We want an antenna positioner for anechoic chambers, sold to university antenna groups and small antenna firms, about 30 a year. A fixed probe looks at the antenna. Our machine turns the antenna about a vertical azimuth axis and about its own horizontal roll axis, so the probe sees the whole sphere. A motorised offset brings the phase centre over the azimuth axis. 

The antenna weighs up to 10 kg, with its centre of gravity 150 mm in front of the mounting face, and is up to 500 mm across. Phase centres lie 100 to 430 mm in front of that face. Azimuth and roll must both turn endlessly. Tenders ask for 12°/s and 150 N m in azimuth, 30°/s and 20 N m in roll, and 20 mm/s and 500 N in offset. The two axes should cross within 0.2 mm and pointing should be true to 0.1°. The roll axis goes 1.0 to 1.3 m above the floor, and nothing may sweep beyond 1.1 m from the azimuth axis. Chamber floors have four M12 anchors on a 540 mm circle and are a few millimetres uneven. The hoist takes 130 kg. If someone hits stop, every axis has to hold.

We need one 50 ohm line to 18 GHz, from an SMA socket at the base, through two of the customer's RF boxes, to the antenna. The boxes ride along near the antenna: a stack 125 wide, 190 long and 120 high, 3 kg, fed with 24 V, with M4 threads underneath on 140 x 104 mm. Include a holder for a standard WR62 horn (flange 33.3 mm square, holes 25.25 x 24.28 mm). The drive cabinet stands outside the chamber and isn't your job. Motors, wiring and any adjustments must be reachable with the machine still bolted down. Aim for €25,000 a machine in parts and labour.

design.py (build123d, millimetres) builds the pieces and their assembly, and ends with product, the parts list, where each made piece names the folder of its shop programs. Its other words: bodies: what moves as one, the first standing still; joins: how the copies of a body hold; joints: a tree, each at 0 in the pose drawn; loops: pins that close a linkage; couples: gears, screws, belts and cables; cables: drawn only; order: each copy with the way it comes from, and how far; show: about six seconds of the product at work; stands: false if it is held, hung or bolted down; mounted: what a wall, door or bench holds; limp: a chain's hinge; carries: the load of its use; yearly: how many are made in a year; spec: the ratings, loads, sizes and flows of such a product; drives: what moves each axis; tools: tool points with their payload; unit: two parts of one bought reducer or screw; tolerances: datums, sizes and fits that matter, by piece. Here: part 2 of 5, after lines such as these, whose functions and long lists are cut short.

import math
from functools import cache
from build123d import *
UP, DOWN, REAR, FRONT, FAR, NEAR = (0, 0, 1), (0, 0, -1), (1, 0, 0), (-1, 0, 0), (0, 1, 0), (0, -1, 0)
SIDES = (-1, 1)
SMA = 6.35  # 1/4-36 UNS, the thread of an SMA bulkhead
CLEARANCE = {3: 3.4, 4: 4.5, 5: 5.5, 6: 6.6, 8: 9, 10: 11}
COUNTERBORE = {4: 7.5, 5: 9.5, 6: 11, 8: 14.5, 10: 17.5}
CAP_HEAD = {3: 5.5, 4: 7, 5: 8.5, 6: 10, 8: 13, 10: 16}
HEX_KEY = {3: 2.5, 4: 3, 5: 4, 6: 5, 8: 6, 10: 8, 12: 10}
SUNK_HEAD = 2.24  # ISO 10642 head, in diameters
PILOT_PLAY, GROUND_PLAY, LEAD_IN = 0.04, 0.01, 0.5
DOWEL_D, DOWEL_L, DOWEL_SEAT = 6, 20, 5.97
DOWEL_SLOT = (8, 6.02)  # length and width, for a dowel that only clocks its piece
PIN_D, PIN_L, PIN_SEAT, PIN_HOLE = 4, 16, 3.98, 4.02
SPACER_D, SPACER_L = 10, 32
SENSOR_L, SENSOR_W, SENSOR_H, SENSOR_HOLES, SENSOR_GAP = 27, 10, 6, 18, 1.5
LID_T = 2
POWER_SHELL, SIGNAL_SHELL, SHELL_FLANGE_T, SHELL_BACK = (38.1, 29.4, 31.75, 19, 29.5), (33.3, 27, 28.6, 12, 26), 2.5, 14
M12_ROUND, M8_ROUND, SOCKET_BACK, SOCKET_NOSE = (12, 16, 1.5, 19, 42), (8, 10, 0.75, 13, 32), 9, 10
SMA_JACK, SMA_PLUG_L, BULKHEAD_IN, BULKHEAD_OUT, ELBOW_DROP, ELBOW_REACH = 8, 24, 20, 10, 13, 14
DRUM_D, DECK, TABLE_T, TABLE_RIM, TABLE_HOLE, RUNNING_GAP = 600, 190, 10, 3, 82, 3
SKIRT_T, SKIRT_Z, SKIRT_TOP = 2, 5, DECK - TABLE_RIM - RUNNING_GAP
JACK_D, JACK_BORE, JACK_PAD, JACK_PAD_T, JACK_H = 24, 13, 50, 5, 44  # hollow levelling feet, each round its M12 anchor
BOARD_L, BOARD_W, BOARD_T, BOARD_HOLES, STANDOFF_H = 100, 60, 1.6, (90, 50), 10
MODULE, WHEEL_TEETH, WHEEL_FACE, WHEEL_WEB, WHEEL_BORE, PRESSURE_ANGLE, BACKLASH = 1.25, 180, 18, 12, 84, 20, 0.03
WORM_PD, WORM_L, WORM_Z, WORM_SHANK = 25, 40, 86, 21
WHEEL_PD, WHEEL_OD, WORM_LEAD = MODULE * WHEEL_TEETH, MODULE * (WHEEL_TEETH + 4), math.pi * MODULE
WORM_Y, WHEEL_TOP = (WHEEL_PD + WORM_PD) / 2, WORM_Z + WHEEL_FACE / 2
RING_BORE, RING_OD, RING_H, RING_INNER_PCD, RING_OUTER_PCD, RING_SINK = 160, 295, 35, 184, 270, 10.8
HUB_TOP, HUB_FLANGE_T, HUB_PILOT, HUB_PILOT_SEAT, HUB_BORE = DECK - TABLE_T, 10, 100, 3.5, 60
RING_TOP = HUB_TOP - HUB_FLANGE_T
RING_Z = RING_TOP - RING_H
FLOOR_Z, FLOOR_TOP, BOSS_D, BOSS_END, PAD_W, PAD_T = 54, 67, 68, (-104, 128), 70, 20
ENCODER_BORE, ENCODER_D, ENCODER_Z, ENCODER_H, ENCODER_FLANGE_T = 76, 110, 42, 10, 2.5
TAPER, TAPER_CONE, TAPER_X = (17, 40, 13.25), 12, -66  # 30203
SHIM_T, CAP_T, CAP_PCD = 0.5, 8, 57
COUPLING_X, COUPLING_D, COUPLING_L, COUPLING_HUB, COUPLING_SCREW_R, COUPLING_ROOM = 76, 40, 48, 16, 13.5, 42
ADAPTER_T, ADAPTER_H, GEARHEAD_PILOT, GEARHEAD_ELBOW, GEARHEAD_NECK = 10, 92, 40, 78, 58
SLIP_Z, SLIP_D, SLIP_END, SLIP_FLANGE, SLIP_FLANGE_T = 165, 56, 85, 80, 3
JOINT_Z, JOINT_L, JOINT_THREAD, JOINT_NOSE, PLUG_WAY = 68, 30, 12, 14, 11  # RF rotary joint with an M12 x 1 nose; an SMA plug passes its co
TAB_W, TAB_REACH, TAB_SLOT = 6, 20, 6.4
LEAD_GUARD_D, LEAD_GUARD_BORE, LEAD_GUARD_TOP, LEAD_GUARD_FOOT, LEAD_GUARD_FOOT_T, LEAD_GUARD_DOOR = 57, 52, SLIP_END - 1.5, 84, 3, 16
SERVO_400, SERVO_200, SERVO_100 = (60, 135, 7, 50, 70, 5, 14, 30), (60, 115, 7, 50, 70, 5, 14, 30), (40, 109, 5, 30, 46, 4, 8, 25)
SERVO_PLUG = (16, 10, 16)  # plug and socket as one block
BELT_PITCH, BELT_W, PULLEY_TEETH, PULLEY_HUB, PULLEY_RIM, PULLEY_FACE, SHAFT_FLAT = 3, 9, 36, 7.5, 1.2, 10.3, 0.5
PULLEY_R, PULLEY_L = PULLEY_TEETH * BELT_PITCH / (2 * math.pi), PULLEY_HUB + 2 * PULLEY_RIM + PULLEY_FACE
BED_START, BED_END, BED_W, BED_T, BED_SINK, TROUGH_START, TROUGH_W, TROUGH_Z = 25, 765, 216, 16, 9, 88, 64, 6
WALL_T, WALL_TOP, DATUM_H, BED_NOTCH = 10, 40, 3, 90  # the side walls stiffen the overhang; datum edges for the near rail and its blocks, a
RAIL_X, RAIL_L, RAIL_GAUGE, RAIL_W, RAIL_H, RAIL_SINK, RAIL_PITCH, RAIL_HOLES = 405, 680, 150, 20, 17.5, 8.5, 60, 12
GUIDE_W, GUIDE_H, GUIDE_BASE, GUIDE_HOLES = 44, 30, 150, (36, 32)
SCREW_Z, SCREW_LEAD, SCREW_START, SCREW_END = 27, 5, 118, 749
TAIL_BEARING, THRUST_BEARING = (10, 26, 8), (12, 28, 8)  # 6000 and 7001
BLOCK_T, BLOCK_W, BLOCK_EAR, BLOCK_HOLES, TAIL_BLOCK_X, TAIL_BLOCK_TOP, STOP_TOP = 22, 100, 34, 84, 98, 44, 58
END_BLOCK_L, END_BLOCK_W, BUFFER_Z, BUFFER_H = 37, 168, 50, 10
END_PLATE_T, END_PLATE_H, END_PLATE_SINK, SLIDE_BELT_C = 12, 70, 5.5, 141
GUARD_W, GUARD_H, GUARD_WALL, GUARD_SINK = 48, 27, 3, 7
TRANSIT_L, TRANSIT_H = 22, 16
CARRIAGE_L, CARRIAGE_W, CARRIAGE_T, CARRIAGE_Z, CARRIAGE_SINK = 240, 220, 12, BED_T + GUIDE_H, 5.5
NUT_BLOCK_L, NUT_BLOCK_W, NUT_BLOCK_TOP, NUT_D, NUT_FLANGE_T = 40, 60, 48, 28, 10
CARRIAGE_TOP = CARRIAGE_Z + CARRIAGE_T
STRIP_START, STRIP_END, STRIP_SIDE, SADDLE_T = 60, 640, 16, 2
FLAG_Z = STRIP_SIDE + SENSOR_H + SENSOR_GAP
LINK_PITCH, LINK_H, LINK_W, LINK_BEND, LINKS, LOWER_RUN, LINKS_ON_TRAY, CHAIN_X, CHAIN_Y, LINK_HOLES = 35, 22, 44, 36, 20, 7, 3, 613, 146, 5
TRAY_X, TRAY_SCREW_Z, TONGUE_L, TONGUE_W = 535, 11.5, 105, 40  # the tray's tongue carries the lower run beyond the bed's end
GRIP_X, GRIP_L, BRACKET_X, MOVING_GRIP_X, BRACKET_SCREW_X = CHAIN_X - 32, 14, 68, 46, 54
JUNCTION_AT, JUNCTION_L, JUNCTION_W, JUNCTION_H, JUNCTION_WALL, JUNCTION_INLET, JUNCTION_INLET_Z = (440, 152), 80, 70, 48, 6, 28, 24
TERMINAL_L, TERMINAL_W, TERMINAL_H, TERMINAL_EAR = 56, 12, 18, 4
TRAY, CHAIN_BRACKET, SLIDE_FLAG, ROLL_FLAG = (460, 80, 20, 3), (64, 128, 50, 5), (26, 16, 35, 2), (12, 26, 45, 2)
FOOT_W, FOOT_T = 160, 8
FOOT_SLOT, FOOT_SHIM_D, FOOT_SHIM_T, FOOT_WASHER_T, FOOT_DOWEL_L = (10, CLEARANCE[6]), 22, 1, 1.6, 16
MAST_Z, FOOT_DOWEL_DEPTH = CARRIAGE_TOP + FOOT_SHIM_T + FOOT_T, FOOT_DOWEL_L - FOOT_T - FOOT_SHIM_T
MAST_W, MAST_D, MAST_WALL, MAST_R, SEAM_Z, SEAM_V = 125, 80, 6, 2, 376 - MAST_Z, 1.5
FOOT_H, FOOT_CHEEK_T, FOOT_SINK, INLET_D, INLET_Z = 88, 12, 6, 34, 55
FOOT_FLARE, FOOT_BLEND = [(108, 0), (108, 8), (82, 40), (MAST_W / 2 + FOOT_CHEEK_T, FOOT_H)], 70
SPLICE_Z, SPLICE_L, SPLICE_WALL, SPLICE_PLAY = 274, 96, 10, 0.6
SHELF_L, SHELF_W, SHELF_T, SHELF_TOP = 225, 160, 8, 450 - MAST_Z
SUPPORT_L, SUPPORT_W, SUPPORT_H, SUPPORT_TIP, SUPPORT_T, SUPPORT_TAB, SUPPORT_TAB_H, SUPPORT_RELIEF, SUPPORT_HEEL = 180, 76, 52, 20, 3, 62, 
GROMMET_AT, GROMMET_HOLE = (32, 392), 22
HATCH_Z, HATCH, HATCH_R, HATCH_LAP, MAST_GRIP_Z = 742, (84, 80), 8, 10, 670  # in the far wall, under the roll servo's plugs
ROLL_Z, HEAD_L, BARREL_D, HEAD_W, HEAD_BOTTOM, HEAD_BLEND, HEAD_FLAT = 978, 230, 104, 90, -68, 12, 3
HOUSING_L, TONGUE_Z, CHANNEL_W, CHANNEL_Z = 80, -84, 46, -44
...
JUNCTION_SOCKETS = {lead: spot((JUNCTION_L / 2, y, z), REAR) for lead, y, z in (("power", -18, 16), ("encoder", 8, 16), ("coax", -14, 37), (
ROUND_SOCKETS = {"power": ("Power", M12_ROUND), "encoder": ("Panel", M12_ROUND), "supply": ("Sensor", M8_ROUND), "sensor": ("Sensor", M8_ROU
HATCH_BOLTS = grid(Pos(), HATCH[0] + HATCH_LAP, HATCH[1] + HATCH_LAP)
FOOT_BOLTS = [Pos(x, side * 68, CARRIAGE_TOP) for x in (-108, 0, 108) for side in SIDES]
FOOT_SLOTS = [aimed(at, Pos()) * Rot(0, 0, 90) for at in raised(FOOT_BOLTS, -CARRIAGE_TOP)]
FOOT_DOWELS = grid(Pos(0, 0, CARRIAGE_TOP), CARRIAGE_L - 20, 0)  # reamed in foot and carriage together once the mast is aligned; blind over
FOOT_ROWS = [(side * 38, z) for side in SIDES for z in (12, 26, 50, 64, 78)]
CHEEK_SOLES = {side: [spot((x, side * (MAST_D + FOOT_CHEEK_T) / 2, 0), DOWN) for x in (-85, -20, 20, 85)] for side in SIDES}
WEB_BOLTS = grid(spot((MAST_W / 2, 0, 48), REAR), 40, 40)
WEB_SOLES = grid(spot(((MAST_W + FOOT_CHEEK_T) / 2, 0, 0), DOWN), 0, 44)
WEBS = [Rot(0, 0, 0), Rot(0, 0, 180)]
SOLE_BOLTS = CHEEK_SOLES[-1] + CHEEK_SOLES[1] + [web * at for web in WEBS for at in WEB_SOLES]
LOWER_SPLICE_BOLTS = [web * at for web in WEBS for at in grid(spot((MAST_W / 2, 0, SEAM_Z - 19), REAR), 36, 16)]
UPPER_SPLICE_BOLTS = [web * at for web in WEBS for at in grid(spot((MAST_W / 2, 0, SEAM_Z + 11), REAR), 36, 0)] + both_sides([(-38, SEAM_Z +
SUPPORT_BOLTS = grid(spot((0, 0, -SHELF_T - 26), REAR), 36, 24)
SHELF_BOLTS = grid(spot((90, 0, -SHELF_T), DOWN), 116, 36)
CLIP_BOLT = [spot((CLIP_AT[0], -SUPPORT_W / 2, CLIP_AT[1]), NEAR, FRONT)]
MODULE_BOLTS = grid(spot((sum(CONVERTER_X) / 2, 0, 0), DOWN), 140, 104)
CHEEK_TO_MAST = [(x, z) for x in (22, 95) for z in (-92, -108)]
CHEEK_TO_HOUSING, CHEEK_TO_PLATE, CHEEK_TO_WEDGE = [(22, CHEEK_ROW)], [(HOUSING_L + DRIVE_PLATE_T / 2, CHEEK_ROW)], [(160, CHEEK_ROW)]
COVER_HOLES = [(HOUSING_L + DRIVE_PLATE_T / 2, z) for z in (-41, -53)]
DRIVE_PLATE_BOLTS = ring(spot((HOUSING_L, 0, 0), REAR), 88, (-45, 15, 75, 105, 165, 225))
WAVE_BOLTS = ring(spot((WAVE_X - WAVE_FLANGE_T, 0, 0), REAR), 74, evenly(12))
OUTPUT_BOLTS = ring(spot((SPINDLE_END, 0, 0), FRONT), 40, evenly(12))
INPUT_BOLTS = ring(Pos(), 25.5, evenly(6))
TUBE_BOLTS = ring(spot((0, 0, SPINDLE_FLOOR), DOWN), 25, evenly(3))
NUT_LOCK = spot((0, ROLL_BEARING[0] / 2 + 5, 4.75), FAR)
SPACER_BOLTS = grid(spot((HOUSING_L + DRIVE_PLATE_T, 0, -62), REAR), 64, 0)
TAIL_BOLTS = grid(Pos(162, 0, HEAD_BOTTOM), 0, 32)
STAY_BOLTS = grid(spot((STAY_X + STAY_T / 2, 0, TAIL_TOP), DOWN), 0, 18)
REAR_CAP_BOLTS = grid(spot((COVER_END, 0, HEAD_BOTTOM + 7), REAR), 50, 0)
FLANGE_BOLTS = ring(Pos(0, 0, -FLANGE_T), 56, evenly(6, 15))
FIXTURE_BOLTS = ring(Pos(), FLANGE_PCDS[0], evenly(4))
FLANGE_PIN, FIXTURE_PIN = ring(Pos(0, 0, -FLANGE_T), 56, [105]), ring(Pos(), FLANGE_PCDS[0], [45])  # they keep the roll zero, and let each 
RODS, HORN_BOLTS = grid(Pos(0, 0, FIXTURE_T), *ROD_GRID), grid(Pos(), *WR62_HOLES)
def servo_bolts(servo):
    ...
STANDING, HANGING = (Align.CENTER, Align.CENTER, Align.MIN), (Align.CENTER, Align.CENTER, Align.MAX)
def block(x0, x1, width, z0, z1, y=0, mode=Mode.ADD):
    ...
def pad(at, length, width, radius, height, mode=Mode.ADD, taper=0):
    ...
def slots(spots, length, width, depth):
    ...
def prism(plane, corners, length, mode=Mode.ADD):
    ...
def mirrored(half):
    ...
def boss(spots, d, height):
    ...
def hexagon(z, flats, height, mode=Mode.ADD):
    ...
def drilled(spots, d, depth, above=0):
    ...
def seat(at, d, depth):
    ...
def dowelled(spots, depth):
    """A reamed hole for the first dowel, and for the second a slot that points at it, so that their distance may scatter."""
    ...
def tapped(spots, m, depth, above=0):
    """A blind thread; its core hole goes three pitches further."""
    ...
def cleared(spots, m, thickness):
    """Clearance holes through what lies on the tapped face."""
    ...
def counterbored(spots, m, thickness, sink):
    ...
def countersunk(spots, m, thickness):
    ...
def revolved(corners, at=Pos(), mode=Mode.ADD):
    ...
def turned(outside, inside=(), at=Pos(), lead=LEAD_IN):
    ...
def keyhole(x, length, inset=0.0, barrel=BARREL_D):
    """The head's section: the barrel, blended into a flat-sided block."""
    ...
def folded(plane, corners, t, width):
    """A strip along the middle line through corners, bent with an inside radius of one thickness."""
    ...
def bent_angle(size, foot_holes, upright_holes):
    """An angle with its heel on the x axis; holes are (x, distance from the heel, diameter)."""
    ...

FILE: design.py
def make_turntable():
    with BuildPart() as table:
        boss([Pos(0, 0, HUB_TOP)], DRUM_D - 2 * (SKIRT_T + RUNNING_GAP), TABLE_T)
        boss([Pos(0, 0, DECK - TABLE_RIM)], DRUM_D, TABLE_RIM)
        drilled(ring(spot((0, 0, HUB_TOP), DOWN), 410, range(60, 301, 48)), 150, TABLE_T / 2)  # lightening pockets
        drilled([SLIDE], TABLE_HOLE, TABLE_T)
        seat(spot((0, 0, HUB_TOP), DOWN), HUB_PILOT, HUB_PILOT_SEAT)
        countersunk(TABLE_BOLTS, 8, TABLE_T)
        drilled(within(SLIDE, BED_BOLTS), 8, TABLE_T)
        drilled(within(SLIDE, BED_DOWELS), DOWEL_SEAT, TABLE_T)
        drilled(HOME_PIN + TABLE_EARTHS, 5, TABLE_T)
        drilled(LIFT_POINTS, 12, TABLE_T)
    return table.part


def make_sensor_board():
    with BuildPart() as board:
        block(-BOARD_L / 2, BOARD_L / 2, BOARD_W, 0, BOARD_T)
        drilled(raised(BOARD_BOLTS, BOARD_T), 3.2, BOARD_T)
    return board.part


# Slide
def make_slide_bed():
    with BuildPart() as bed:
        block(BED_START, BED_END, BED_W, 0, BED_T)
        for side in SIDES:
            block(BED_START, BED_END, WALL_T, BED_T, WALL_TOP, side * (BED_W - WALL_T) / 2)
        datum = (BED_W - RAIL_GAUGE - RAIL_W) / 2
        block(BED_START, BED_END, datum, BED_T, BED_T + DATUM_H, (datum - BED_W) / 2)
        drilled([Pos(0, 0, BED_T)], BED_NOTCH, BED_T)  # the slip ring lifts out past it
        pad(Pos(BED_END, 0, TROUGH_Z), 2 * (BED_END - TROUGH_START), TROUGH_W, 9, BED_T, Mode.SUBTRACT)
        counterbored(BED_BOLTS, 8, BED_T, BED_SINK)
        dowelled(raised(BED_DOWELS, BED_T), BED_T)
        drilled([rail * at for rail in RAILS for at in RAIL_BOLTS], 5, BED_T)  # size 20 rails
        drilled([place * at for place in BEARING_BLOCKS for at in BLOCK_BOLTS] + END_BLOCK_BOLTS, 5, BED_T)
        tapped(END_PLATE_BOLTS, 5, 15)
        tapped(STRIP_BOLTS + TRAY_BOLTS + within(TRANSIT_SHUT, TRANSIT_BOLTS) + within(TRANSIT_PARKED, TRANSIT_BOLTS), 4, 11)
    return bed.part


def make_end_block():
    with BuildPart() as end:
        prism(Plane.YZ.offset(BED_START), mirrored([(END_BLOCK_W / 2, BED_T), (END_BLOCK_W / 2, BLOCK_EAR), (25, BLOCK_EAR), (25, STOP_TOP)]), END_BLOCK_L)
        drilled([Pos(0, 0, STOP_TOP)], BED_NOTCH, STOP_TOP)
        counterbored(END_BLOCK_BOLTS, 5, BLOCK_EAR - BED_T, 6)
        tapped([spot((BED_START + END_BLOCK_L, 0, BUFFER_Z), REAR)], 4, 12)
    return end.part


def make_transit_stop():  # it keeps the carriage run in while the machine is not anchored
    with BuildPart() as stop:
        block(-TRANSIT_L / 2, TRANSIT_L / 2, WALL_T, 0, TRANSIT_H)
        cleared(TRANSIT_BOLTS, 4, TRANSIT_H)
    return stop.part


def bearing_block(top):
    """A block that stands on the bed by its ears and is located by its tongue in the trough."""
    block(0, BLOCK_T, TROUGH_W - 0.1, TROUGH_Z + 1, top)
    block(0, BLOCK_T, BLOCK_W, BED_T, BLOCK_EAR)
    cleared(BLOCK_BOLTS, 5, BLOCK_EAR - BED_T)


def make_tail_block():
    with BuildPart() as tail:
        bearing_block(TAIL_BLOCK_TOP)
        seat(SCREW_AXIS * Pos(0, 0, BLOCK_T), TAIL_BEARING[1], BLOCK_T - 5)
    return tail.part


def make_thrust_block():
    with BuildPart() as thrust:
        bearing_block(STOP_TOP)
        seat(SCREW_AXIS * Pos(0, 0, BLOCK_T), THRUST_BEARING[1], 2 * THRUST_BEARING[2] + SHIM_T)
        drilled(raised([SCREW_AXIS], BLOCK_T), 23, BLOCK_T)
        tapped(raised(THRUST_BOLTS, BLOCK_T), 5, 15)
        tapped([spot((0, 0, BUFFER_Z), FRONT)], 4, 12)
    return thrust.part


def make_end_plate():
    near, far = -SLIDE_BELT_C - END_PLATE_H / 2, BED_W / 2
    with BuildPart() as plate:
        pad(spot((BED_END, (near + far) / 2, SCREW_Z), REAR), far - near, END_PLATE_H, 4, END_PLATE_T)
        drilled(raised([SCREW_AXIS], BED_END + END_PLATE_T), 23, END_PLATE_T)
        slots(raised([SLIDE_MOTOR], END_PLATE_T), SERVO_200[3] + 4.2, SERVO_200[3] + 0.2, END_PLATE_T)  # the motor slides to tighten the belt
        slots(raised(within(SLIDE_MOTOR, servo_bolts(SERVO_200)), END_PLATE_T), CLEARANCE[5] + 4, CLEARANCE[5], END_PLATE_T)
        counterbored(END_PLATE_BOLTS + raised(THRUST_BOLTS, BED_END), 5, END_PLATE_T, END_PLATE_SINK)
        drilled(within(GUARD, GUARD_BOLTS), 5, END_PLATE_T)
    return plate.part


def make_belt_guard():  # clear, and close round the pulleys; it keeps fingers out of the belt
    with BuildPart() as guard:
        with BuildSketch():
            SlotCenterToCenter(SLIDE_BELT_C, GUARD_W)
        extrude(amount=GUARD_H)
        slots([Pos(0, 0, GUARD_H - GUARD_WALL)], SLIDE_BELT_C + GUARD_W - 2 * GUARD_WALL, GUARD_W - 2 * GUARD_WALL, GUARD_H)
        for at in within(GUARD.inverse() * SLIDE_MOTOR, servo_bolts(SERVO_200)):  # the servo's screw heads fill these notches
            pad(Pos(at.position.X, at.position.Y), 15, 12, 1, 7, Mode.SUBTRACT)
        boss(GUARD_BOLTS, 16, GUARD_H)
        counterbored(GUARD_BOLTS, 5, GUARD_H, GUARD_SINK)
    return guard.part


def make_nut_housing():
    with BuildPart() as housing:
        block(-NUT_BLOCK_L / 2, NUT_BLOCK_L / 2, NUT_BLOCK_W, TROUGH_Z + 1, NUT_BLOCK_TOP)
        seat(NUT_SEAT, NUT_D, NUT_BLOCK_L)  # 16 x 5 flanged ball nut
        tapped(within(NUT_SEAT, NUT_BOLTS), 5, 12)
        tapped(NUT_BLOCK_BOLTS, 5, 13)
    return housing.part


def make_carriage_plate():
    with BuildPart() as plate:
        pad(Pos(0, 0, CARRIAGE_TOP), CARRIAGE_L, CARRIAGE_W, 4, -CARRIAGE_T - DATUM_H)
        block(-CARRIAGE_L / 2, CARRIAGE_L / 2, CARRIAGE_W, CARRIAGE_Z - DATUM_H, CARRIAGE_Z, (CARRIAGE_W - RAIL_GAUGE - GUIDE_W) / 2, Mode.SUBTRACT)
        pad(Pos(8, 0, CARRIAGE_Z), NUT_BLOCK_L + 32, NUT_BLOCK_W + 1, 7, NUT_BLOCK_TOP - CARRIAGE_Z, Mode.SUBTRACT)
        counterbored(GUIDE_BOLTS, 5, CARRIAGE_T, CARRIAGE_SINK)
        counterbored(NUT_BLOCK_BOLTS, 5, CARRIAGE_TOP - NUT_BLOCK_TOP, CARRIAGE_SINK)
        drilled(FOOT_BOLTS, 6, CARRIAGE_T)
        drilled(FOOT_DOWELS, DOWEL_D, FOOT_DOWEL_DEPTH)
        with Locations(*raised(FOOT_DOWELS, -FOOT_DOWEL_DEPTH)):
            Cone(0, DOWEL_D / 2, 0.3 * DOWEL_D, align=HANGING, mode=Mode.SUBTRACT)  # the drill's point
        tapped(FLAG_BOLTS, 4, 10)
    return plate.part


def make_sensor_rail():
    with BuildPart() as rail:
        block(STRIP_START, STRIP_END, STRIP_SIDE, 0, STRIP_SIDE, -(BED_W + STRIP_SIDE) / 2)
        cleared(STRIP_BOLTS, 4, STRIP_SIDE)
        tapped([sensor * at for sensor in SLIDE_SENSORS for at in SENSOR_BOLTS], 3, 8)
    return rail.part


TRAY_DRILLING = ([(x - TRAY_X, CHAIN_Y - BED_W / 2 + side * LINK_HOLES / 2, CLEARANCE[4]) for x in (GRIP_X, CHAIN_X + LINK_PITCH / 2) for side in SIDES]
                 + [(JUNCTION_AT[0] + at.position.X - TRAY_X, JUNCTION_AT[1] - BED_W / 2, CLEARANCE[4]) for at in JUNCTION_BOLTS],
                 [(x, TRAY_SCREW_Z, CLEARANCE[4]) for x in TRAY_HOLES])
BRACKET_DRILLING = ([(BRACKET_X - x, CHAIN_Y - MAST_D / 2 - FOOT_CHEEK_T + side * LINK_HOLES / 2, CLEARANCE[4]) for x in (MOVING_GRIP_X, END_LINK_X) for side in SIDES],
                    [(BRACKET_X - BRACKET_SCREW_X, z, CLEARANCE[5]) for z in BRACKET_HOLES])
SLIDE_FLAG_DRILLING = ([], [(x, CARRIAGE_Z + CARRIAGE_T / 2 - FLAG_Z, CLEARANCE[4]) for x in FLAG_HOLES])
ROLL_FLAG_R = -ROLL_SENSOR_Z - SENSOR_H - SENSOR_GAP


def make_chain_tray():
    angle = bent_angle(TRAY, *TRAY_DRILLING)
    with BuildPart() as tray:
        add(angle)
        block(TRAY[0] / 2, TRAY[0] / 2 + TONGUE_L, TONGUE_W, 0, TRAY[3], CHAIN_Y - BED_W / 2)
    return tray.part


def make_junction_box():
    with BuildPart() as box:
        pad(Pos(), JUNCTION_L, JUNCTION_W, 3, JUNCTION_H)
        pad(Pos(0, 0, JUNCTION_WALL), JUNCTION_L - 2 * JUNCTION_WALL, JUNCTION_W - 2 * JUNCTION_WALL, 5.5, JUNCTION_H, Mode.SUBTRACT)
        drilled([JUNCTION_ENTRY], JUNCTION_INLET, JUNCTION_WALL)
        for lead, at in JUNCTION_SOCKETS.items():
            drilled([at], ROUND_SOCKETS[lead][1][1] if lead in ROUND_SOCKETS else SMA, SOCKET_BACK)
        drilled(JUNCTION_BOLTS, 4, JUNCTION_WALL)
        drilled(TERMINAL_BOLTS, 3, JUNCTION_WALL)
        tapped(JUNCTION_LID_BOLTS, 3, 8)
    return box.part


def make_junction_lid():
    with BuildPart() as lid:
        pad(Pos(0, 0, JUNCTION_H), JUNCTION_L, JUNCTION_W, 3, LID_T)
        cleared(JUNCTION_LID_BOLTS, 3, LID_T)
    return lid.part


def make_chain_bracket():
    return bent_angle(CHAIN_BRACKET, *BRACKET_DRILLING)


def make_slide_flag():
    return bent_angle(SLIDE_FLAG, *SLIDE_FLAG_DRILLING)


def make_roll_flag():  # narrow, so that its corners swing clear of the sensor
    angle, eye = bent_angle(ROLL_FLAG, [], []), [spot((0, 0, ROLL_FLAG_R), FAR)]
    with BuildPart() as flag:
        add(angle)
        boss(eye, ROLL_FLAG_EYE, ROLL_FLAG[3])
        drilled(flipped(eye), ROLL_FLAG_HOLE, ROLL_FLAG[3])
    return flag.part


# Mast and shelf
def make_foot_plate():
    with BuildPart() as plate:
        pad(Pos(), CARRIAGE_L, FOOT_W, 4, -FOOT_T)
        slots(FOOT_SLOTS, *FOOT_SLOT, FOOT_T)
        drilled(raised(FOOT_DOWELS, -CARRIAGE_TOP), DOWEL_D, FOOT_T)
        countersunk(SOLE_BOLTS, 6, FOOT_T)
    return plate.part


def foot_cheek(side):
    with BuildSketch(Plane.XZ.offset(-side * MAST_D / 2), mode=Mode.PRIVATE) as outline:
        Polygon(*mirrored(FOOT_FLARE), align=None)
        fillet(outline.vertices().group_by(Axis.Y)[2], FOOT_BLEND)
    extrude(outline.sketch, FOOT_CHEEK_T, dir=(0, side, 0))
    counterbored(both_sides(FOOT_ROWS, MAST_D, [side]), 5, FOOT_CHEEK_T, FOOT_SINK)
    tapped(CHEEK_SOLES[side], 6, 14)


def make_near_foot_cheek():
    with BuildPart() as cheek:
        foot_cheek(-1)
    return cheek.part


def make_far_foot_cheek():
    with BuildPart() as cheek:
        foot_cheek(1)
        drilled(both_sides([(0, INLET_Z)], MAST_D + 2 * FOOT_CHEEK_T, [1]), INLET_D, FOOT_CHEEK_T)  # cable inlet
        drilled(BRACKET_BOLTS + [MAST_EARTH], 5, FOOT_CHEEK_T)
    return cheek.part


def make_foot_web():
    with BuildPart() as web:
        block(MAST_W / 2, MAST_W / 2 + FOOT_CHEEK_T, MAST_D - 1, 0, FOOT_H)
        counterbored(WEB_BOLTS, 5, FOOT_CHEEK_T, FOOT_SINK)
        tapped(WEB_SOLES, 6, 14)
    return web.part


def mast_length(z0, z1):
    """A length of the box section, chamfered where it meets the other."""
    with BuildPart() as tube:
        pad(Pos(0, 0, z0), MAST_W, MAST_D, MAST_R, z1 - z0)
        chamfer(tube.edges().filter_by_position(Axis.Z, SEAM_Z - 0.1, SEAM_Z + 0.1), SEAM_V)
        block(MAST_WALL - MAST_W / 2, MAST_W / 2 - MAST_WALL, MAST_D - 2 * MAST_WALL, z0, z1, mode=Mode.SUBTRACT)
    return tube.part


def make_lower_mast():
    tube = mast_length(0, SEAM_Z)
    with BuildPart() as mast:
        add(tube)
        drilled(both_sides(FOOT_ROWS, MAST_D) + [web * at for web in WEBS for at in WEB_BOLTS], 5, MAST_WALL)
        drilled(both_sides([(0, INLET_Z)], MAST_D, [1]), INLET_D, MAST_WALL)
        countersunk(raised(LOWER_SPLICE_BOLTS, -MAST_WALL), 5, MAST_WALL)
    return mast.part


def make_upper_mast():
    tube = mast_length(SEAM_Z, MAST_TOP)
    with BuildPart() as mast:
        add(tube)
        countersunk(raised(UPPER_SPLICE_BOLTS, -MAST_WALL), 5, MAST_WALL)
        drilled(within(MAST.inverse() * SHELF, SUPPORT_BOLTS), CLEARANCE[5], MAST_WALL)
        drilled(both_sides([GROMMET_AT], MAST_D, [-1]), GROMMET_HOLE, MAST_WALL)
        drilled(within(MAST.inverse() * HEAD, both_sides(CHEEK_TO_MAST, MAST_D)), 5, MAST_WALL)
        block(MAST_W / 2 - MAST_WALL, MAST_W / 2, CHANNEL_W + 2, MAST_TOP - 14, MAST_TOP, mode=Mode.SUBTRACT)  # room for the roll motor
        pad(HATCH_SEAT, *HATCH, HATCH_R, -MAST_WALL, Mode.SUBTRACT)
        drilled(within(HATCH_SEAT, HATCH_BOLTS), 4, MAST_WALL)
        countersunk(within(MAST_GRIP, GRIP_BOLTS), 4, MAST_WALL)
    return mast.part


def make_hatch_cover():
    with BuildPart() as cover:
        pad(Pos(), HATCH[0] + 2 * HATCH_LAP, HATCH[1] + 2 * HATCH_LAP, 5, LID_T)
        cleared(HATCH_BOLTS, 4, LID_T)
    return cover.part


def make_mast_splice():
    length, width = (size - 2 * MAST_WALL - SPLICE_PLAY for size in (MAST_W, MAST_D))
    with BuildPart() as splice:
        pad(Pos(0, 0, SPLICE_Z), length, width, 3, SPLICE_L)
        chamfer(splice.edges().group_by(Axis.Z)[0] + splice.edges().group_by(Axis.Z)[-1], 1)
        pad(Pos(0, 0, SPLICE_Z), length - 2 * SPLICE_WALL, width - 2 * SPLICE_WALL, 12, SPLICE_L, Mode.SUBTRACT)
        drilled(LOWER_SPLICE_BOLTS + UPPER_SPLICE_BOLTS + within(MAST.inverse() * SHELF, SUPPORT_BOLTS), 5, MAST_WALL + SPLICE_WALL + 5)
    return splice.part


def make_shelf():
    with BuildPart() as shelf:
        pad(Pos(SHELF_L / 2, 0), SHELF_L, SHELF_W, 3, -SHELF_T)
        drilled(SHELF_BOLTS, 5, SHELF_T)
        cleared(MODULE_BOLTS, 4, SHELF_T)
    return shelf.part

def make_shelf_support():
    t, top = SUPPORT_T, -SHELF_T - SUPPORT_T / 2
    with BuildPart() as support:
        folded(Plane.YZ.offset((SUPPORT_L + SUPPORT_RELIEF) / 2), mirrored([((SUPPORT_W - t) / 2, -SHELF_T - SUPPORT_H), ((SUPPORT_W - t) / 2, top)]), t, SUPPORT_L - SUPPORT_RELIEF)
        for side in SIDES:  # the sides' heels bear on the mast, so that the tab is only pulled
            block(0, SUPPORT_RELIEF, t, -SHELF_T - SUPPORT_H, SUPPORT_HEEL - SHELF_T - SUPPORT_H, side * (SUPPORT_W - t) / 2)
        prism(Plane.XZ.offset(-MAST_D / 2), [(SUPPORT_RELIEF, -SHELF_T - SUPPORT_H), (SUPPORT_L, -SHELF_T - SUPPORT_H), (SUPPORT_L, -SHELF_T - SUPPORT_TIP)], MAST_D, Mode.SUBTRACT)
        folded(Plane.XZ, [(t / 2, -SHELF_T - SUPPORT_TAB_H), (t / 2, top), (SUPPORT_RELIEF, top)], t, SUPPORT_TAB)
        cleared(SUPPORT_BOLTS + SHELF_BOLTS, 5, t)
        drilled(CLIP_BOLT, CLEARANCE[4], t)
    return support.part


# Roll head
def head_cheek(side):
    with BuildPart() as cheek:
        prism(Plane.XZ.offset(-side * MAST_D / 2), [(0, HEAD_BOTTOM), (0, CHEEK_BOTTOM), (MAST_W, CHEEK_BOTTOM), CHEEK_TIP, (CHEEK_TIP[0], HEAD_BOTTOM)], -side * CHEEK_T)
        countersunk(both_sides(CHEEK_TO_MAST + CHEEK_TO_HOUSING + CHEEK_TO_PLATE + CHEEK_TO_WEDGE, MAST_D, [side]), 5, CHEEK_T)
    return cheek.part


def make_near_head_cheek():
    return head_cheek(-1)


def make_far_head_cheek():
    return head_cheek(1)


def make_bracket_wedge():
    with BuildPart() as wedge:
        with BuildSketch(Plane.XZ) as outline:
            Polygon((MAST_W, CHEEK_BOTTOM), CHEEK_TIP, (CHEEK_TIP[0], HEAD_BOTTOM), (TAIL_X, HEAD_BOTTOM), (TAIL_X, CHEEK_BOTTOM + 28), (MAST_W, CHEEK_BOTTOM + 6), align=None)
            fillet(outline.vertices().group_by(Axis.X)[1].sort_by(Axis.Y)[0], 9)
        extrude(amount=MAST_D / 2, both=True)
        tapped(both_sides(CHEEK_TO_WEDGE, MAST_D), 5, 13)
        tapped(TAIL_BOLTS, 4, 10)
    return wedge.part


def make_spindle_housing():
    with BuildPart() as housing:
        add(keyhole(0, HOUSING_L, barrel=BARREL_D - 2 * COVER_T - COVER_GAP))
        block(0, HOUSING_L, MAST_D, TONGUE_Z, HEAD_BOTTOM)
        pad(Pos(HOUSING_L, 0, CHANNEL_Z), 2 * (HOUSING_L - MAST_WALL), CHANNEL_W, 9, TONGUE_Z - CHANNEL_Z, Mode.SUBTRACT)  # room for the motor
        seat(spot((0, 0, 0), FRONT), ROLL_SEAL[1], ROLL_SEAL[2] + 1)
        seat(spot((HOUSING_L, 0, 0), REAR), ROLL_BEARING[1], HOUSING_L - ROLL_BEARING_X)
        drilled([spot((0, 0, 0), FRONT)], ROLL_BEARING[1] - 6, ROLL_BEARING_X)
        drilled([ROLL_AXIS * Pos(0, 0, SPINDLE_NUT_X) * NUT_LOCK], CLEARANCE[4], 1, above=BARREL_D / 4)  # key hole to the nut's lock
        tapped(DRIVE_PLATE_BOLTS, 4, 10)
        drilled(both_sides(CHEEK_TO_HOUSING, MAST_D), 5, (MAST_D - CHANNEL_W) / 2)
    return housing.part


def make_spindle():
    with BuildPart() as spindle:
        turned(SPINDLE[0], SPINDLE[1][:1])
        for d, z0, z1 in SPINDLE[1][1:]:
            seat(Pos(0, 0, z1), d, z1 - z0)
        cleared(within(ROLL_AXIS.inverse(), OUTPUT_BOLTS), 3, SPINDLE_WALL)
        drilled(TUBE_BOLTS, 3, SPINDLE_WALL)
        nose = (HEAD * ROLL_AXIS).inverse() * FLANGE
        tapped(within(nose, FLANGE_BOLTS), 4, 8)
        drilled(within(nose, FLANGE_PIN), PIN_SEAT, PIN_L / 2 + 1)
    return spindle.part


def make_spindle_nut():
    with BuildPart() as nut:
        turned(*SPINDLE_NUT)
        drilled(ring(Pos(0, 0, SPINDLE_NUT_L), 65.5, evenly(4, 45)), 2.5, 4)  # for a pin spanner
        drilled([NUT_LOCK], 3, 6, above=1)
    return nut.part


def make_outer_spacer():
    with BuildPart() as spacer:
        turned(*OUTER_SPACER)
    return spacer.part


def make_inner_spacer():
    with BuildPart() as spacer:
        turned(*INNER_SPACER)
    return spacer.part


def make_drive_plate():
    rear = HOUSING_L + DRIVE_PLATE_T
    with BuildPart() as plate:
        add(keyhole(HOUSING_L, DRIVE_PLATE_T, COVER_T + 0.05))
        block(HOUSING_L, rear, MAST_D, TONGUE_Z, HEAD_BOTTOM)
        pad(spot((HOUSING_L, 0, TONGUE_Z), REAR), CHANNEL_W, 2 * (CHANNEL_Z - TONGUE_Z), 4.5, DRIVE_PLATE_T, Mode.SUBTRACT)
        turned([(DRIVE_SPIGOT, SPINDLE_NUT_X + ROLL_SPACER_L + SHIM_T, HOUSING_L + 1)], at=ROLL_AXIS)
        seat(spot((rear, 0, 0), REAR), WAVE_BODY, DRIVE_PLATE_T + 3)
        counterbored(DRIVE_PLATE_BOLTS, 4, DRIVE_PLATE_T, 4.5)
        tapped(WAVE_BOLTS, 3, 7)
        drilled(SPACER_BOLTS, 5, DRIVE_PLATE_T)
        tapped(both_sides(COVER_HOLES, HEAD_W - 2 * COVER_T), 4, 7.5)
        drilled(both_sides(CHEEK_TO_PLATE, MAST_D), 5, (MAST_D - CHANNEL_W) / 2)
    return plate.part


def make_motor_plate():
    with BuildPart() as plate:
        with BuildSketch(Plane(ROLL_MOTOR)) as outline:
            Rectangle(CHANNEL_W - 2, CHANNEL_W - 2)
            with Locations((0, -7)):
                Rectangle(MAST_D - 2, 30)
            fillet(outline.vertices(), 3.5)
        extrude(amount=MOTOR_PLATE_T)
        drilled(raised([ROLL_MOTOR], MOTOR_PLATE_T), SERVO_100[3] + 0.3, MOTOR_PLATE_T)
        drilled(raised(within(ROLL_MOTOR, servo_bolts(SERVO_100)), MOTOR_PLATE_T), 4, MOTOR_PLATE_T)
        slots([at * Rot(0, 0, 90) for at in raised(SPACER_BOLTS, SPACER_L + MOTOR_PLATE_T)], CLEARANCE[5] + 3, CLEARANCE[5], MOTOR_PLATE_T)
    return plate.part


def make_head_cover():
    with BuildPart() as cover:
        add(keyhole(0, COVER_END - COVER_GAP))
        add(keyhole(0, COVER_END, COVER_T), mode=Mode.SUBTRACT)
        edge = (HEAD_W, HEAD_W / math.tan(math.radians(COVER_WRAP / 2)))  # over the housing only the barrel runs on
        prism(Plane.YZ, [(0, 0)] + mirrored([edge, (HEAD_W, TONGUE_Z)]), HOUSING_L + COVER_GAP, Mode.SUBTRACT)
        cleared(both_sides(COVER_HOLES, HEAD_W - 2 * COVER_T), 4, COVER_T)
    return cover.part


def make_tail_plate():
    with BuildPart() as plate:
        block(TAIL_X, COVER_END, HEAD_W - 2 * COVER_T - 0.2, HEAD_BOTTOM, TAIL_TOP)
        pad(Pos(ROLL_SENSOR_X, 0, TAIL_TOP), SENSOR_W + 2, SENSOR_L + 3, 2, ROLL_SENSOR_Z - TAIL_TOP)  # seat of the home sensor
        counterbored(TAIL_BOLTS, 4, TAIL_T, 4.5)
        countersunk(STAY_BOLTS, 4, TAIL_T)
        tapped(grid(Pos(ROLL_SENSOR_X, 0, ROLL_SENSOR_Z), 0, SENSOR_HOLES), 3, 7)
        drilled([Pos(*BULKHEAD_AT, TAIL_TOP)], SMA, TAIL_T)
        tapped(REAR_CAP_BOLTS, 4, 10)
    return plate.part


def make_rear_cap():
    with BuildPart() as cap:
        add(keyhole(COVER_END, REAR_CAP_T))
        chamfer(cap.faces().sort_by(Axis.X)[-1].edges(), REAR_CHAMFER)
        turned([(BARREL_D - 2 * COVER_T - COVER_GAP, COVER_END - 4, COVER_END + 1)], at=ROLL_AXIS)
        drilled([spot((COVER_END - 4, 0, 0), FRONT)], BARREL_D - 14, REAR_CAP_T)
        cleared(REAR_CAP_BOLTS, 4, REAR_CAP_T)
    return cap.part


def make_coax_tube():
    with BuildPart() as tube:
        turned(*COAX_TUBE)
        cleared(TUBE_BOLTS, 3, TUBE_FLANGE_T)
    return tube.part


def make_joint_stay():  # a fork for the rotary joint's tab
    with BuildPart() as stay:
        block(STAY_X, STAY_X + STAY_T, 30, TAIL_TOP, STAY_TOP)
        slots([spot((STAY_X, 0, 0), FRONT, UP)], 2 * TAB_REACH + 10, TAB_SLOT, STAY_T)
        tapped(STAY_BOLTS, 4, 10)
    return stay.part


def make_roll_flange():
    with BuildPart() as flange:
        turned(*ROLL_FLANGE)
        countersunk(FLANGE_BOLTS, 4, FLANGE_T)
        drilled(raised(FLANGE_PIN, FLANGE_T), PIN_HOLE, FLANGE_T)
        drilled(FIXTURE_PIN, PIN_SEAT, FLANGE_T)
        drilled(FIXTURE_BOLTS + ring(Pos(), FLANGE_PCDS[1], evenly(8)), 6, FLANGE_T)  # the antenna's face: M6 on circles of 70 and 100
    return flange.part


def make_fixture_base():
    with BuildPart() as base:
        turned(*FIXTURE_BASE)
        drilled([Pos(0, 0, FIXTURE_T)], SMA, 2 * FIXTURE_T)
        drilled(raised(FIXTURE_PIN, FIXTURE_T), PIN_HOLE, FIXTURE_T)
        cleared(FIXTURE_BOLTS, 6, FIXTURE_T)
        countersunk(flipped(RODS), 4, FIXTURE_T)
    return base.part


def make_fixture_rod():
    with BuildPart() as rod:
        turned(*FIXTURE_ROD)
        tapped([spot((0, 0, 0), DOWN), Pos(0, 0, ROD_L)], 4, ROD_THREAD)
    return rod.part


def make_antenna_clamp():
    with BuildPart() as clamp:
        pad(Pos(), CLAMP_W, CLAMP_H, 6, CLAMP_T)
        for length, width in ((26, 18), (11, 32)):  # window for the adapter and its socket
            pad(Pos(), length, width, 4.5, CLAMP_T, Mode.SUBTRACT)
        counterbored(grid(Pos(), *ROD_GRID), 4, CLAMP_T, CLAMP_SINK)
        tapped(raised(HORN_BOLTS, CLAMP_T), 4, 12)  # WR62 flange
    return clamp.part


# Bought parts
@cache
def make_screw(standard, m, length):
    with BuildPart() as screw:
        shank = [(0, -length), (0.4 * m, -length), (m / 2, 0.1 * m - length)]
        if standard == "ISO4762":
            top, r = m, CAP_HEAD[m] / 2
            revolved(shank + [(m / 2, 0), (r, 0), (r, 0.9 * m), (r - 0.1 * m, top), (0, top)])
        elif standard == "ISO7380":
            top = 0.55 * m
            revolved(shank + [(m / 2, 0), (0.95 * m, 0), (0.95 * m, 0.1 * m), (0.8 * m, 0.32 * m), (0.6 * m, 0.47 * m), (0.42 * m, top), (0, top)])
        elif standard == "ISO10642":
            top = 0
            revolved(shank + [(m / 2, (1 - SUNK_HEAD) * m / 2), (SUNK_HEAD * m / 2, 0), (0, 0)])
        else:
            top = 0
            revolved(shank + [(m / 2, 0), (0, 0)])
        hexagon(top, {"ISO4762": HEX_KEY[m], "ISO4026": m / 2}.get(standard, 0.625 * m), -0.45 * m, Mode.SUBTRACT)
    return screw.part


def make_nut(m, flats, height):
    with BuildPart() as nut:
        hexagon(0, flats, height)
        drilled([Pos(0, 0, height)], m, height)
    return nut.part


def make_ring(bore, outside, width):
    with BuildPart() as part:
        turned([(outside, 0, width)], [(bore, 0, width)] if bore else [], lead=min(0.3, width / 4))
    return part.part


def make_lock_nut(m, outside, width):
    with BuildPart() as nut:
        turned([(m + 5, 0, 1), (outside, 1, width)], [(m, 0, width)], lead=0.3)
        with PolarLocations(outside / 2, 4):
            Box(3, 4, width, align=STANDING, mode=Mode.SUBTRACT)
    return nut.part


def make_race(size, outer):
    # One ring of a ball bearing; the balls are one ridge on the inner ring
    bore, outside, width = size
    middle, ball = (bore + outside) / 4, (outside - bore) / 8
    with BuildPart() as race:
        turned([(outside if outer else 2 * middle - 1.3 * ball, 0, width)], [(2 * middle + 1.3 * ball if outer else bore, 0, width)], lead=0.3)
        with Locations((0, 0, width / 2)):
            Torus(middle, ball + 0.04 * outer, mode=Mode.SUBTRACT if outer else Mode.ADD)
    return race.part


def make_taper_cup():
    with BuildPart() as cup:
        revolved([(15.8, 0), (TAPER[1] / 2 - 0.5, 0), (TAPER[1] / 2, 0.5), (TAPER[1] / 2, 11), (18.3, 11)])
    return cup.part


def make_taper_cone():
    r, front, back = TAPER[0] / 2, TAPER[2] - TAPER_CONE, TAPER[2]
    with BuildPart() as cone:
        revolved([(r + 0.5, front), (16.05, front), (18.26, 11), (13, back), (r + 0.5, back), (r, back - 0.5), (r, front + 0.5)])
    return cone.part


def roller_track(r):
    return [(r, RING_Z), (r, RING_Z + 7.5), (r + 10, RING_Z + RING_H / 2), (r, RING_TOP - 7.5), (r, RING_TOP)]


def make_main_bearing_outer_ring():
    r = RING_OD / 2 - 0.01
    with BuildPart() as outer:
        revolved(roller_track(113.8) + [(r - 1, RING_TOP), (r, RING_TOP - 1), (r, RING_Z + 1), (r - 1, RING_Z)])
        counterbored(RING_BOLTS, 10, RING_H, RING_SINK)
    return outer.part


def make_main_bearing_inner_ring():
    r = RING_BORE / 2
    with BuildPart() as inner:
        revolved(roller_track(113.7) + [(r + 1, RING_TOP), (r, RING_TOP - 1), (r, RING_Z + 1), (r + 1, RING_Z)])
        drilled(HUB_BOLTS, 10, RING_H)
    return inner.part


def make_lip_seal(size):
    r, big, w = size[0] / 2 - 0.3, size[1] / 2 + 0.1, size[2]  # as moulded: the lip grips the shaft, the rim its seat
    with BuildPart() as seal:
        revolved([(r + 2, 0), (big - 0.5, 0), (big, 0.5), (big, w), (big - 2, w), (big - 2, 2), (r + 3, 2), (r + 3, w - 0.5), (r + 2, w - 0.5), (r, 0.7 * w), (r + 2, 2)])
    return seal.part


def make_worm():
    # Both flanks have the mean of the two leads
    flank, turns = math.tan(math.radians(PRESSURE_ANGLE)), math.ceil(WORM_L / 2 / WORM_LEAD)
    corners = [(WORM_PD / 2 + h, 0, side * (WORM_LEAD / 4 + h * flank)) for h, side in ((-1.25 * MODULE, -1), (1.3 * MODULE, -1), (1.3 * MODULE, 1), (-1.25 * MODULE, 1))]
    with BuildPart() as groove:
        with BuildLine() as path:
            Helix(WORM_LEAD, WORM_LEAD, WORM_PD / 2)
        sweep(Face(Wire.make_polygon(corners)), path.line, is_frenet=True)
    with BuildPart() as worm:
        turned(*WORM, Rot(0, 0, 90))
        for turn in range(-turns, turns):
            with Locations((0, 0, turn * WORM_LEAD)):
                add(groove.part, mode=Mode.SUBTRACT)
    return worm.part


def wheel_flank(r, z, side):
    """The point at radius r and height z on a flank of the wheel: as far as the worm's thread reaches while it rolls through."""
    reach = []
    for turn in (k / 500 for k in range(-100, 101)):
        depth = WORM_Y - r * math.cos(turn)
        above_pitch = math.hypot(depth, z) - WORM_PD / 2
        if above_pitch < 1.26 * MODULE:
            middle = turn + (MODULE * math.atan2(z, depth) - 2 * r * math.sin(turn)) / WHEEL_PD
            reach.append(side * middle + (WORM_LEAD / 2 + BACKLASH - 2 * above_pitch * math.tan(math.radians(PRESSURE_ANGLE))) / WHEEL_PD)
    return r * math.cos(max(reach)), side * r * math.sin(max(reach))


def make_worm_wheel():  # throated, so that its teeth bear on the worm along lines
    with BuildPart() as gap:
        for z in (k * (WHEEL_FACE + 0.4) / 4 for k in range(-2, 3)):
            root, tip = WORM_Y - math.sqrt((WORM_PD / 2 + 1.25 * MODULE) ** 2 - z ** 2), WHEEL_OD / 2 + 0.2
            with BuildSketch(Plane.XY.offset(z)):
                with BuildLine():
                    for side in SIDES:
                        ThreePointArc(*[wheel_flank(r, z, side) for r in (root, (root + tip) / 2, tip)])
                    for r in (root, tip):
                        Line(*[wheel_flank(r, z, side) for side in SIDES])
                make_face()
        loft()
    with BuildPart() as wheel:
        turned(*WHEEL)
        Torus(WORM_Y, WORM_PD / 2 - MODULE, mode=Mode.SUBTRACT)
        cleared(within(Pos(0, 0, -WORM_Z), WHEEL_BOLTS), 8, WHEEL_WEB)
        slots(flipped([Pos(0, 0, -WORM_Z) * aimed(WHEEL_DOWEL, Pos(0, 0, WHEEL_TOP))]), *DOWEL_SLOT, WHEEL_WEB)  # radial, so that the pilot alone centres it; the web is machined to order
        with PolarLocations(0, WHEEL_TEETH, 180 / WHEEL_TEETH):
            add(gap.part, mode=Mode.SUBTRACT)
    return wheel.part


def make_coupling():
    hub, far_hub = COUPLING_HUB, COUPLING_L - COUPLING_HUB
    with BuildPart() as coupling:
        folds = [(37 - 7 * (k % 2), hub + 2 * k, hub + 2 * k + 2) for k in range(1, (far_hub - hub) // 2 - 1)]
        turned([(COUPLING_D, 0, hub), (26, hub, hub + 2), *folds, (26, far_hub - 2, far_hub), (COUPLING_D, far_hub, COUPLING_L)], [(14, 0, hub), (23, hub, far_hub), (14, far_hub, COUPLING_L)])
        for z in (0, far_hub):
            block(0, COUPLING_D / 2, 1, z, z + hub, mode=Mode.SUBTRACT)
        drilled(COUPLING_SCREWS, COUNTERBORE[4], 0, above=COUPLING_D / 2)
        drilled(COUPLING_SCREWS, CLEARANCE[4], 4.5)
        drilled(COUPLING_SCREWS, 4, COUPLING_D / 2)
    return coupling.part


def plug_place(servo, encoder):
    face, length, *_ = servo
    beside = 9 * (face > 40)
    return Pos(-beside, (face + SERVO_PLUG[1]) / 2, 12 - length) if encoder else Pos(beside, (face + SERVO_PLUG[1]) / 2, -0.4 * length)


def make_servo_case(servo):
    face, length, flange, pilot, _, m, shaft, _ = servo
    with BuildPart() as case:
        pad(Pos(), face, face, 3, -length)
        for at in ring(Pos(0, 0, -flange), face * math.sqrt(2), evenly(4, 45)):
            pad(at, 4.4 * m, 4.4 * m, m, -length, Mode.SUBTRACT)
        boss([Pos()], pilot - 0.02, 2.5)
        with Locations(plug_place(servo, encoder=False), plug_place(servo, encoder=True)):
            Box(*SERVO_PLUG)
        drilled(servo_bolts(servo), CLEARANCE[m], flange)
        drilled([Pos(0, 0, 2.5)], shaft + 0.1, length - 8)
        drilled([Pos(0, 0, -14.95)], face / 2 + 0.6, length / 3 + 0.1)
    return case.part


def make_servo_rotor(servo):
    face, length, *_, shaft, reach = servo
    with BuildPart() as rotor:
        turned([(shaft, 12 - length, -15 - length / 3), (face / 2, -15 - length / 3, -15), (shaft, -15, reach)])
        block(-shaft, shaft, 2 * SHAFT_FLAT, 5, reach, shaft / 2, Mode.SUBTRACT)
    return rotor.part


INPUT_SET_SCREW = GEARHEAD_INPUT * spot((0, SERVO_400[6] / 2 - SHAFT_FLAT + 4, 18), FAR)


def bevel_pinion(apex, at):
    revolved([(0, apex - 13), (9.8, apex - 13), (9.8, apex - 10), (4.8, apex - 5), (0, apex - 5)], at)


def make_gearhead_case():
    axis = spot((0, 0, 0), REAR)
    with BuildPart() as case:
        turned([(GEARHEAD_PILOT - 0.02, -3, 0), (59, 0, GEARHEAD_ELBOW - 28)], at=axis)
        pad(GEARHEAD_INPUT, 60, 60, 3, GEARHEAD_NECK + 30)
        revolved([(0, -3), (7.05, -3), (7.05, 1.95), (10.05, 1.95), (10.05, GEARHEAD_ELBOW), (0, GEARHEAD_ELBOW)], axis, Mode.SUBTRACT)
        revolved([(0, 0), (25, 0), (25, 3), (9, 3), (9, 4.95), (11.05, 4.95), (11.05, GEARHEAD_NECK + 11), (0, GEARHEAD_NECK + 11)], GEARHEAD_INPUT, Mode.SUBTRACT)
        drilled([INPUT_SET_SCREW], 5.5, 2, above=20)
        drilled(flipped(within(axis, GEARHEAD_BOLTS) + within(GEARHEAD_INPUT, servo_bolts(SERVO_400))), 5, 11)
    return case.part


def make_gearhead_output():
    with BuildPart() as shaft:
        turned([(14, -33, 2), (20, 2, 66)], at=spot((0, 0, 0), REAR))
        bevel_pinion(GEARHEAD_ELBOW, spot((0, 0, 0), REAR))
    return shaft.part


def make_gearhead_input():
    with BuildPart() as shaft:
        turned([(22, 5, 46)], [(14, 5, 32)], GEARHEAD_INPUT)
        bevel_pinion(GEARHEAD_NECK, GEARHEAD_INPUT)
        drilled([INPUT_SET_SCREW], 4, 5, above=1)
    return shaft.part


def make_encoder_ring():
    low, high = ENCODER_Z - ENCODER_FLANGE_T, ENCODER_Z + ENCODER_H - 0.5
    with BuildPart() as scale_ring:
        turned([(ENCODER_D, low, high)], [(HUB_BORE, low, ENCODER_Z), (ENCODER_BORE, ENCODER_Z, high)], lead=0.3)
        countersunk(ENCODER_BOLTS, 3, ENCODER_FLANGE_T)
    return scale_ring.part


def make_encoder_reader():
    with BuildPart() as reader:
        block(ENCODER_D / 2 + 0.3, ENCODER_D / 2 + 25, 35, ENCODER_Z, FLOOR_Z)
        cleared(READER_BOLTS, 3, FLOOR_Z - ENCODER_Z)
    return reader.part


def make_slip_ring_rotor():
    top = SLIP_Z + SLIP_FLANGE_T
    with BuildPart() as rotor:
        turned([(18, JOINT_Z, SLIP_END + 5), (36, SLIP_END + 5, SLIP_Z - 6), (30, SLIP_Z - 6, SLIP_Z), (SLIP_FLANGE - PILOT_PLAY, SLIP_Z, top)],
               [(JOINT_THREAD, JOINT_Z, JOINT_Z + 16), (PLUG_WAY, JOINT_Z + 16, top)])
        cleared(SLIP_BOLTS, 4, SLIP_FLANGE_T)
    return rotor.part


def make_slip_ring_stator():
    with BuildPart() as stator:
        turned([(SLIP_D, SLIP_END, SLIP_Z - 1)], [(18.1, SLIP_END, SLIP_END + 4.9), (37, SLIP_END + 4.9, SLIP_Z - 5.9), (30.1, SLIP_Z - 5.9, SLIP_Z - 1)])
        block(-LEAD_GUARD_D / 2, -TAB_REACH - 2, TAB_W, SLIP_END - 10, SLIP_END + 2)  # its own tab
        boss(grid(Pos(5 - TAB_REACH, 0, JOINT_Z - JOINT_L), 0, TAB_SLOT + 5), 5, SLIP_END - JOINT_Z + JOINT_L)  # the fork for the rotary joint's tab
    return stator.part


def make_rotary_joint_rotor():
    with BuildPart() as rotor:
        turned([(11, -20, -14), (8, -14, -10), (15, -10, 0), (JOINT_THREAD, 0, JOINT_NOSE), (SMA, JOINT_NOSE, JOINT_NOSE + SMA_JACK)], lead=0.3)
        hexagon(-8, 15.5, 6)
    return rotor.part


def make_rotary_joint_stator():
    with BuildPart() as stator:
        turned([(SMA, -JOINT_L - SMA_JACK, -JOINT_L), (16, -JOINT_L, -10.3)], lead=0.3)
        block(-TAB_REACH, 0, TAB_W, -JOINT_L, 7 - JOINT_L)
        revolved([(0, -20.05), (5.55, -20.05), (5.55, -13.95), (4.05, -13.95), (4.05, -10), (0, -10)], mode=Mode.SUBTRACT)
    return stator.part


def make_sensor():
    with BuildPart() as sensor:
        pad(Pos(), SENSOR_L, SENSOR_W, 1, SENSOR_H)
        countersunk(SENSOR_BOLTS, 3, SENSOR_H)
    return sensor.part


def make_socket(size, keys):
    """A round panel socket; its keyways, at these angles, are its coding."""
    m, mount, _, flats, _ = size
    with BuildPart() as socket:
        turned([(mount, -SOCKET_BACK, 0), (m + 3, 0, SOCKET_NOSE)])
        hexagon(0, flats, 3)
        drilled([Pos(0, 0, SOCKET_NOSE)], m, SOCKET_NOSE - 3)
        boss([Pos(0, 0, 3)], m - 3, 6)
        drilled(ring(Pos(0, 0, 9), m - 3, keys), m / 8, 5)
    return socket.part


def make_plug(size):
    m, *_, reach = size
    with BuildPart() as plug:
        turned([(m, 4, SOCKET_NOSE), (m + 3, SOCKET_NOSE, 20), (m + 1, 20, reach)], [(m - 2.8, 4, SOCKET_NOSE)], lead=0.3)
    return plug.part


def make_receptacle(shell):
    flange, holes, d, length, panel_hole = shell
    with BuildPart() as receptacle:
        pad(Pos(), flange, flange, 3, SHELL_FLANGE_T)
        turned([(panel_hole - 0.5, -SHELL_BACK, 0), (d, 0, SHELL_FLANGE_T + length)])
        drilled([Pos(0, 0, SHELL_FLANGE_T + length)], d - 5, length - 2)
        block(d / 2 - 4, d / 2 - 2, 2, SHELL_FLANGE_T, length)  # key
        cleared(grid(Pos(), holes, holes), 3, SHELL_FLANGE_T)
    return receptacle.part


def make_earth_stud():
    with BuildPart() as stud:
        turned([(5, -14, 16)], lead=0.4)
        hexagon(0, 10, 3)
    return stud.part


def make_terminal_strip():
    with BuildPart() as strip:
        pad(Pos(0, 0, JUNCTION_WALL), TERMINAL_W, TERMINAL_L, 1, TERMINAL_EAR)
        pad(Pos(0, 0, JUNCTION_WALL), TERMINAL_W, TERMINAL_L - 14, 1, TERMINAL_H)
        with Locations((0, 0, JUNCTION_WALL + TERMINAL_H)), GridLocations(6, 4, 2, 10):
            Hole(1.2, 3)
        cleared(TERMINAL_BOLTS, 3, TERMINAL_EAR)
    return strip.part


def make_levelling_foot():
    with BuildPart() as foot:
        turned([(JACK_PAD, 0, JACK_PAD_T), (JACK_D, JACK_PAD_T, JACK_H - 10)])
        hexagon(JACK_H - 10, 19, 10)
        drilled([Pos(0, 0, JACK_H)], JACK_BORE, JACK_H)
    return foot.part


def make_sma_bulkhead():
    with BuildPart() as bulkhead:
        turned([(SMA, -BULKHEAD_IN, BULKHEAD_OUT)], lead=0.3)
        hexagon(0, 9.5, 2.5)
    return bulkhead.part


def make_grease_nipple():
    with BuildPart() as nipple:
        turned([(6, -6, 0), (4.5, 0, 5), (6.5, 5, 9)], lead=0.7)
        hexagon(0, 7, 3)
    return nipple.part


def make_standoff():
    with BuildPart() as standoff:
        hexagon(0, 5.5, STANDOFF_H)
        boss([Pos(0, 0, -6)], 3, 6)
        drilled([Pos(0, 0, STANDOFF_H)], 3, 7)
    return standoff.part


def rail_section(play):
    half = RAIL_W / 2 + play
    return mirrored([(half, 0), (half, 7), (half - 2.7, 9), (half - 2.7, 11.5), (half, 13.5), (half, 16), (half - 1.5, RAIL_H + play)])


def make_rail():
    with BuildPart() as rail:
        prism(Plane.YZ.offset(-RAIL_L / 2), rail_section(0), RAIL_L)
        counterbored(RAIL_BOLTS, 5, RAIL_H, RAIL_SINK)
    return rail.part


def make_guide_block():
    with BuildPart() as guide:
        block(-25.25, 25.25, GUIDE_W, 4.6, GUIDE_H)
        block(-38.75, 38.75, GUIDE_W - 1, 4.6, GUIDE_H - 1)  # end caps with wipers
        prism(Plane.YZ.offset(-40), rail_section(0.05), 80, Mode.SUBTRACT)
        drilled(grid(Pos(0, 0, GUIDE_H), *GUIDE_HOLES), 5, 7)
    return guide.part


def make_ball_screw():
    clip, track = SCREW_START - TAIL_BEARING[2], 8.3
    with BuildPart() as groove:
        with BuildLine() as path:
            Helix(SCREW_LEAD, SCREW_LEAD, track)
        with BuildSketch(Plane.XZ), Locations((track, 0)):
            Circle(1.6)
        sweep(path=path.line, is_frenet=True)
    with BuildPart() as screw:
        turned([(10, clip - 3, clip - 1.1), (9.6, clip - 1.1, clip), (10, clip, SCREW_START), (16, SCREW_START, SCREW_END), (12, SCREW_END, BED_END + 10), (10, BED_END + 10, BED_END + 34)])
        block(-5, 5, 2 * SHAFT_FLAT, BED_END + 12, BED_END + 34, 5, Mode.SUBTRACT)
        with Locations(*[(0, 0, z) for z in range(SCREW_START + SCREW_LEAD, SCREW_END - 2 * SCREW_LEAD, SCREW_LEAD)]):
            add(groove.part, mode=Mode.SUBTRACT)
    return screw.part


def make_ball_nut():
    with BuildPart() as nut:
        turned([(NUT_D - 0.02, -NUT_BLOCK_L, 0), (48, 0, NUT_FLANGE_T)], [(16.1, -NUT_BLOCK_L, NUT_FLANGE_T)])
        Box(50, 40, 100, mode=Mode.INTERSECT)
        cleared(NUT_BOLTS, 5, NUT_FLANGE_T)
    return nut.part


def make_circlip():
    with BuildPart() as clip:
        turned([(14, 0, 1)], [(9.6, 0, 1)], lead=0.1)
        block(0, 8, 2, 0, 1, mode=Mode.SUBTRACT)
    return clip.part

def make_buffer():
    with BuildPart() as buffer:
        turned([(4, -10, 0), (15, 0, BUFFER_H)])
    return buffer.part


def pulley_body(hub, bore):
    tip, start = PULLEY_R - 0.38, PULLEY_HUB + PULLEY_RIM
    boss([Pos()], hub, PULLEY_HUB)
    boss([Pos(0, 0, PULLEY_HUB), Pos(0, 0, start + PULLEY_FACE)], 38, PULLEY_RIM)
    groove = [(tip, -1.15), (tip - 1.28, -0.65), (tip - 1.28, 0.65), (tip, 1.15)]
    prism(Plane.XY.offset(start), [Vector(r, 0).rotate(Axis.Z, a + math.degrees(s / r)) for a in evenly(PULLEY_TEETH, 180 / PULLEY_TEETH) for r, s in groove], PULLEY_FACE)
    drilled([Pos(0, 0, PULLEY_L)], bore, PULLEY_L)


def set_screw_place(bore):
    return spot((0, bore / 2 - SHAFT_FLAT + 6, PULLEY_HUB / 2), FAR)


def make_pulley(bore):
    with BuildPart() as pulley:
        pulley_body(bore + 12, bore)
        drilled([set_screw_place(bore)], 4, 7, above=1)
    return pulley.part


def make_input_pulley():
    register = WAVE_X + WAVE_IN - ROLL_PULLEY_X
    with BuildPart() as pulley:
        pulley_body(38, 19)
        seat(spot((0, 0, 0), DOWN), 32, register)
        cleared(INPUT_BOLTS, 3, PULLEY_L)
    return pulley.part
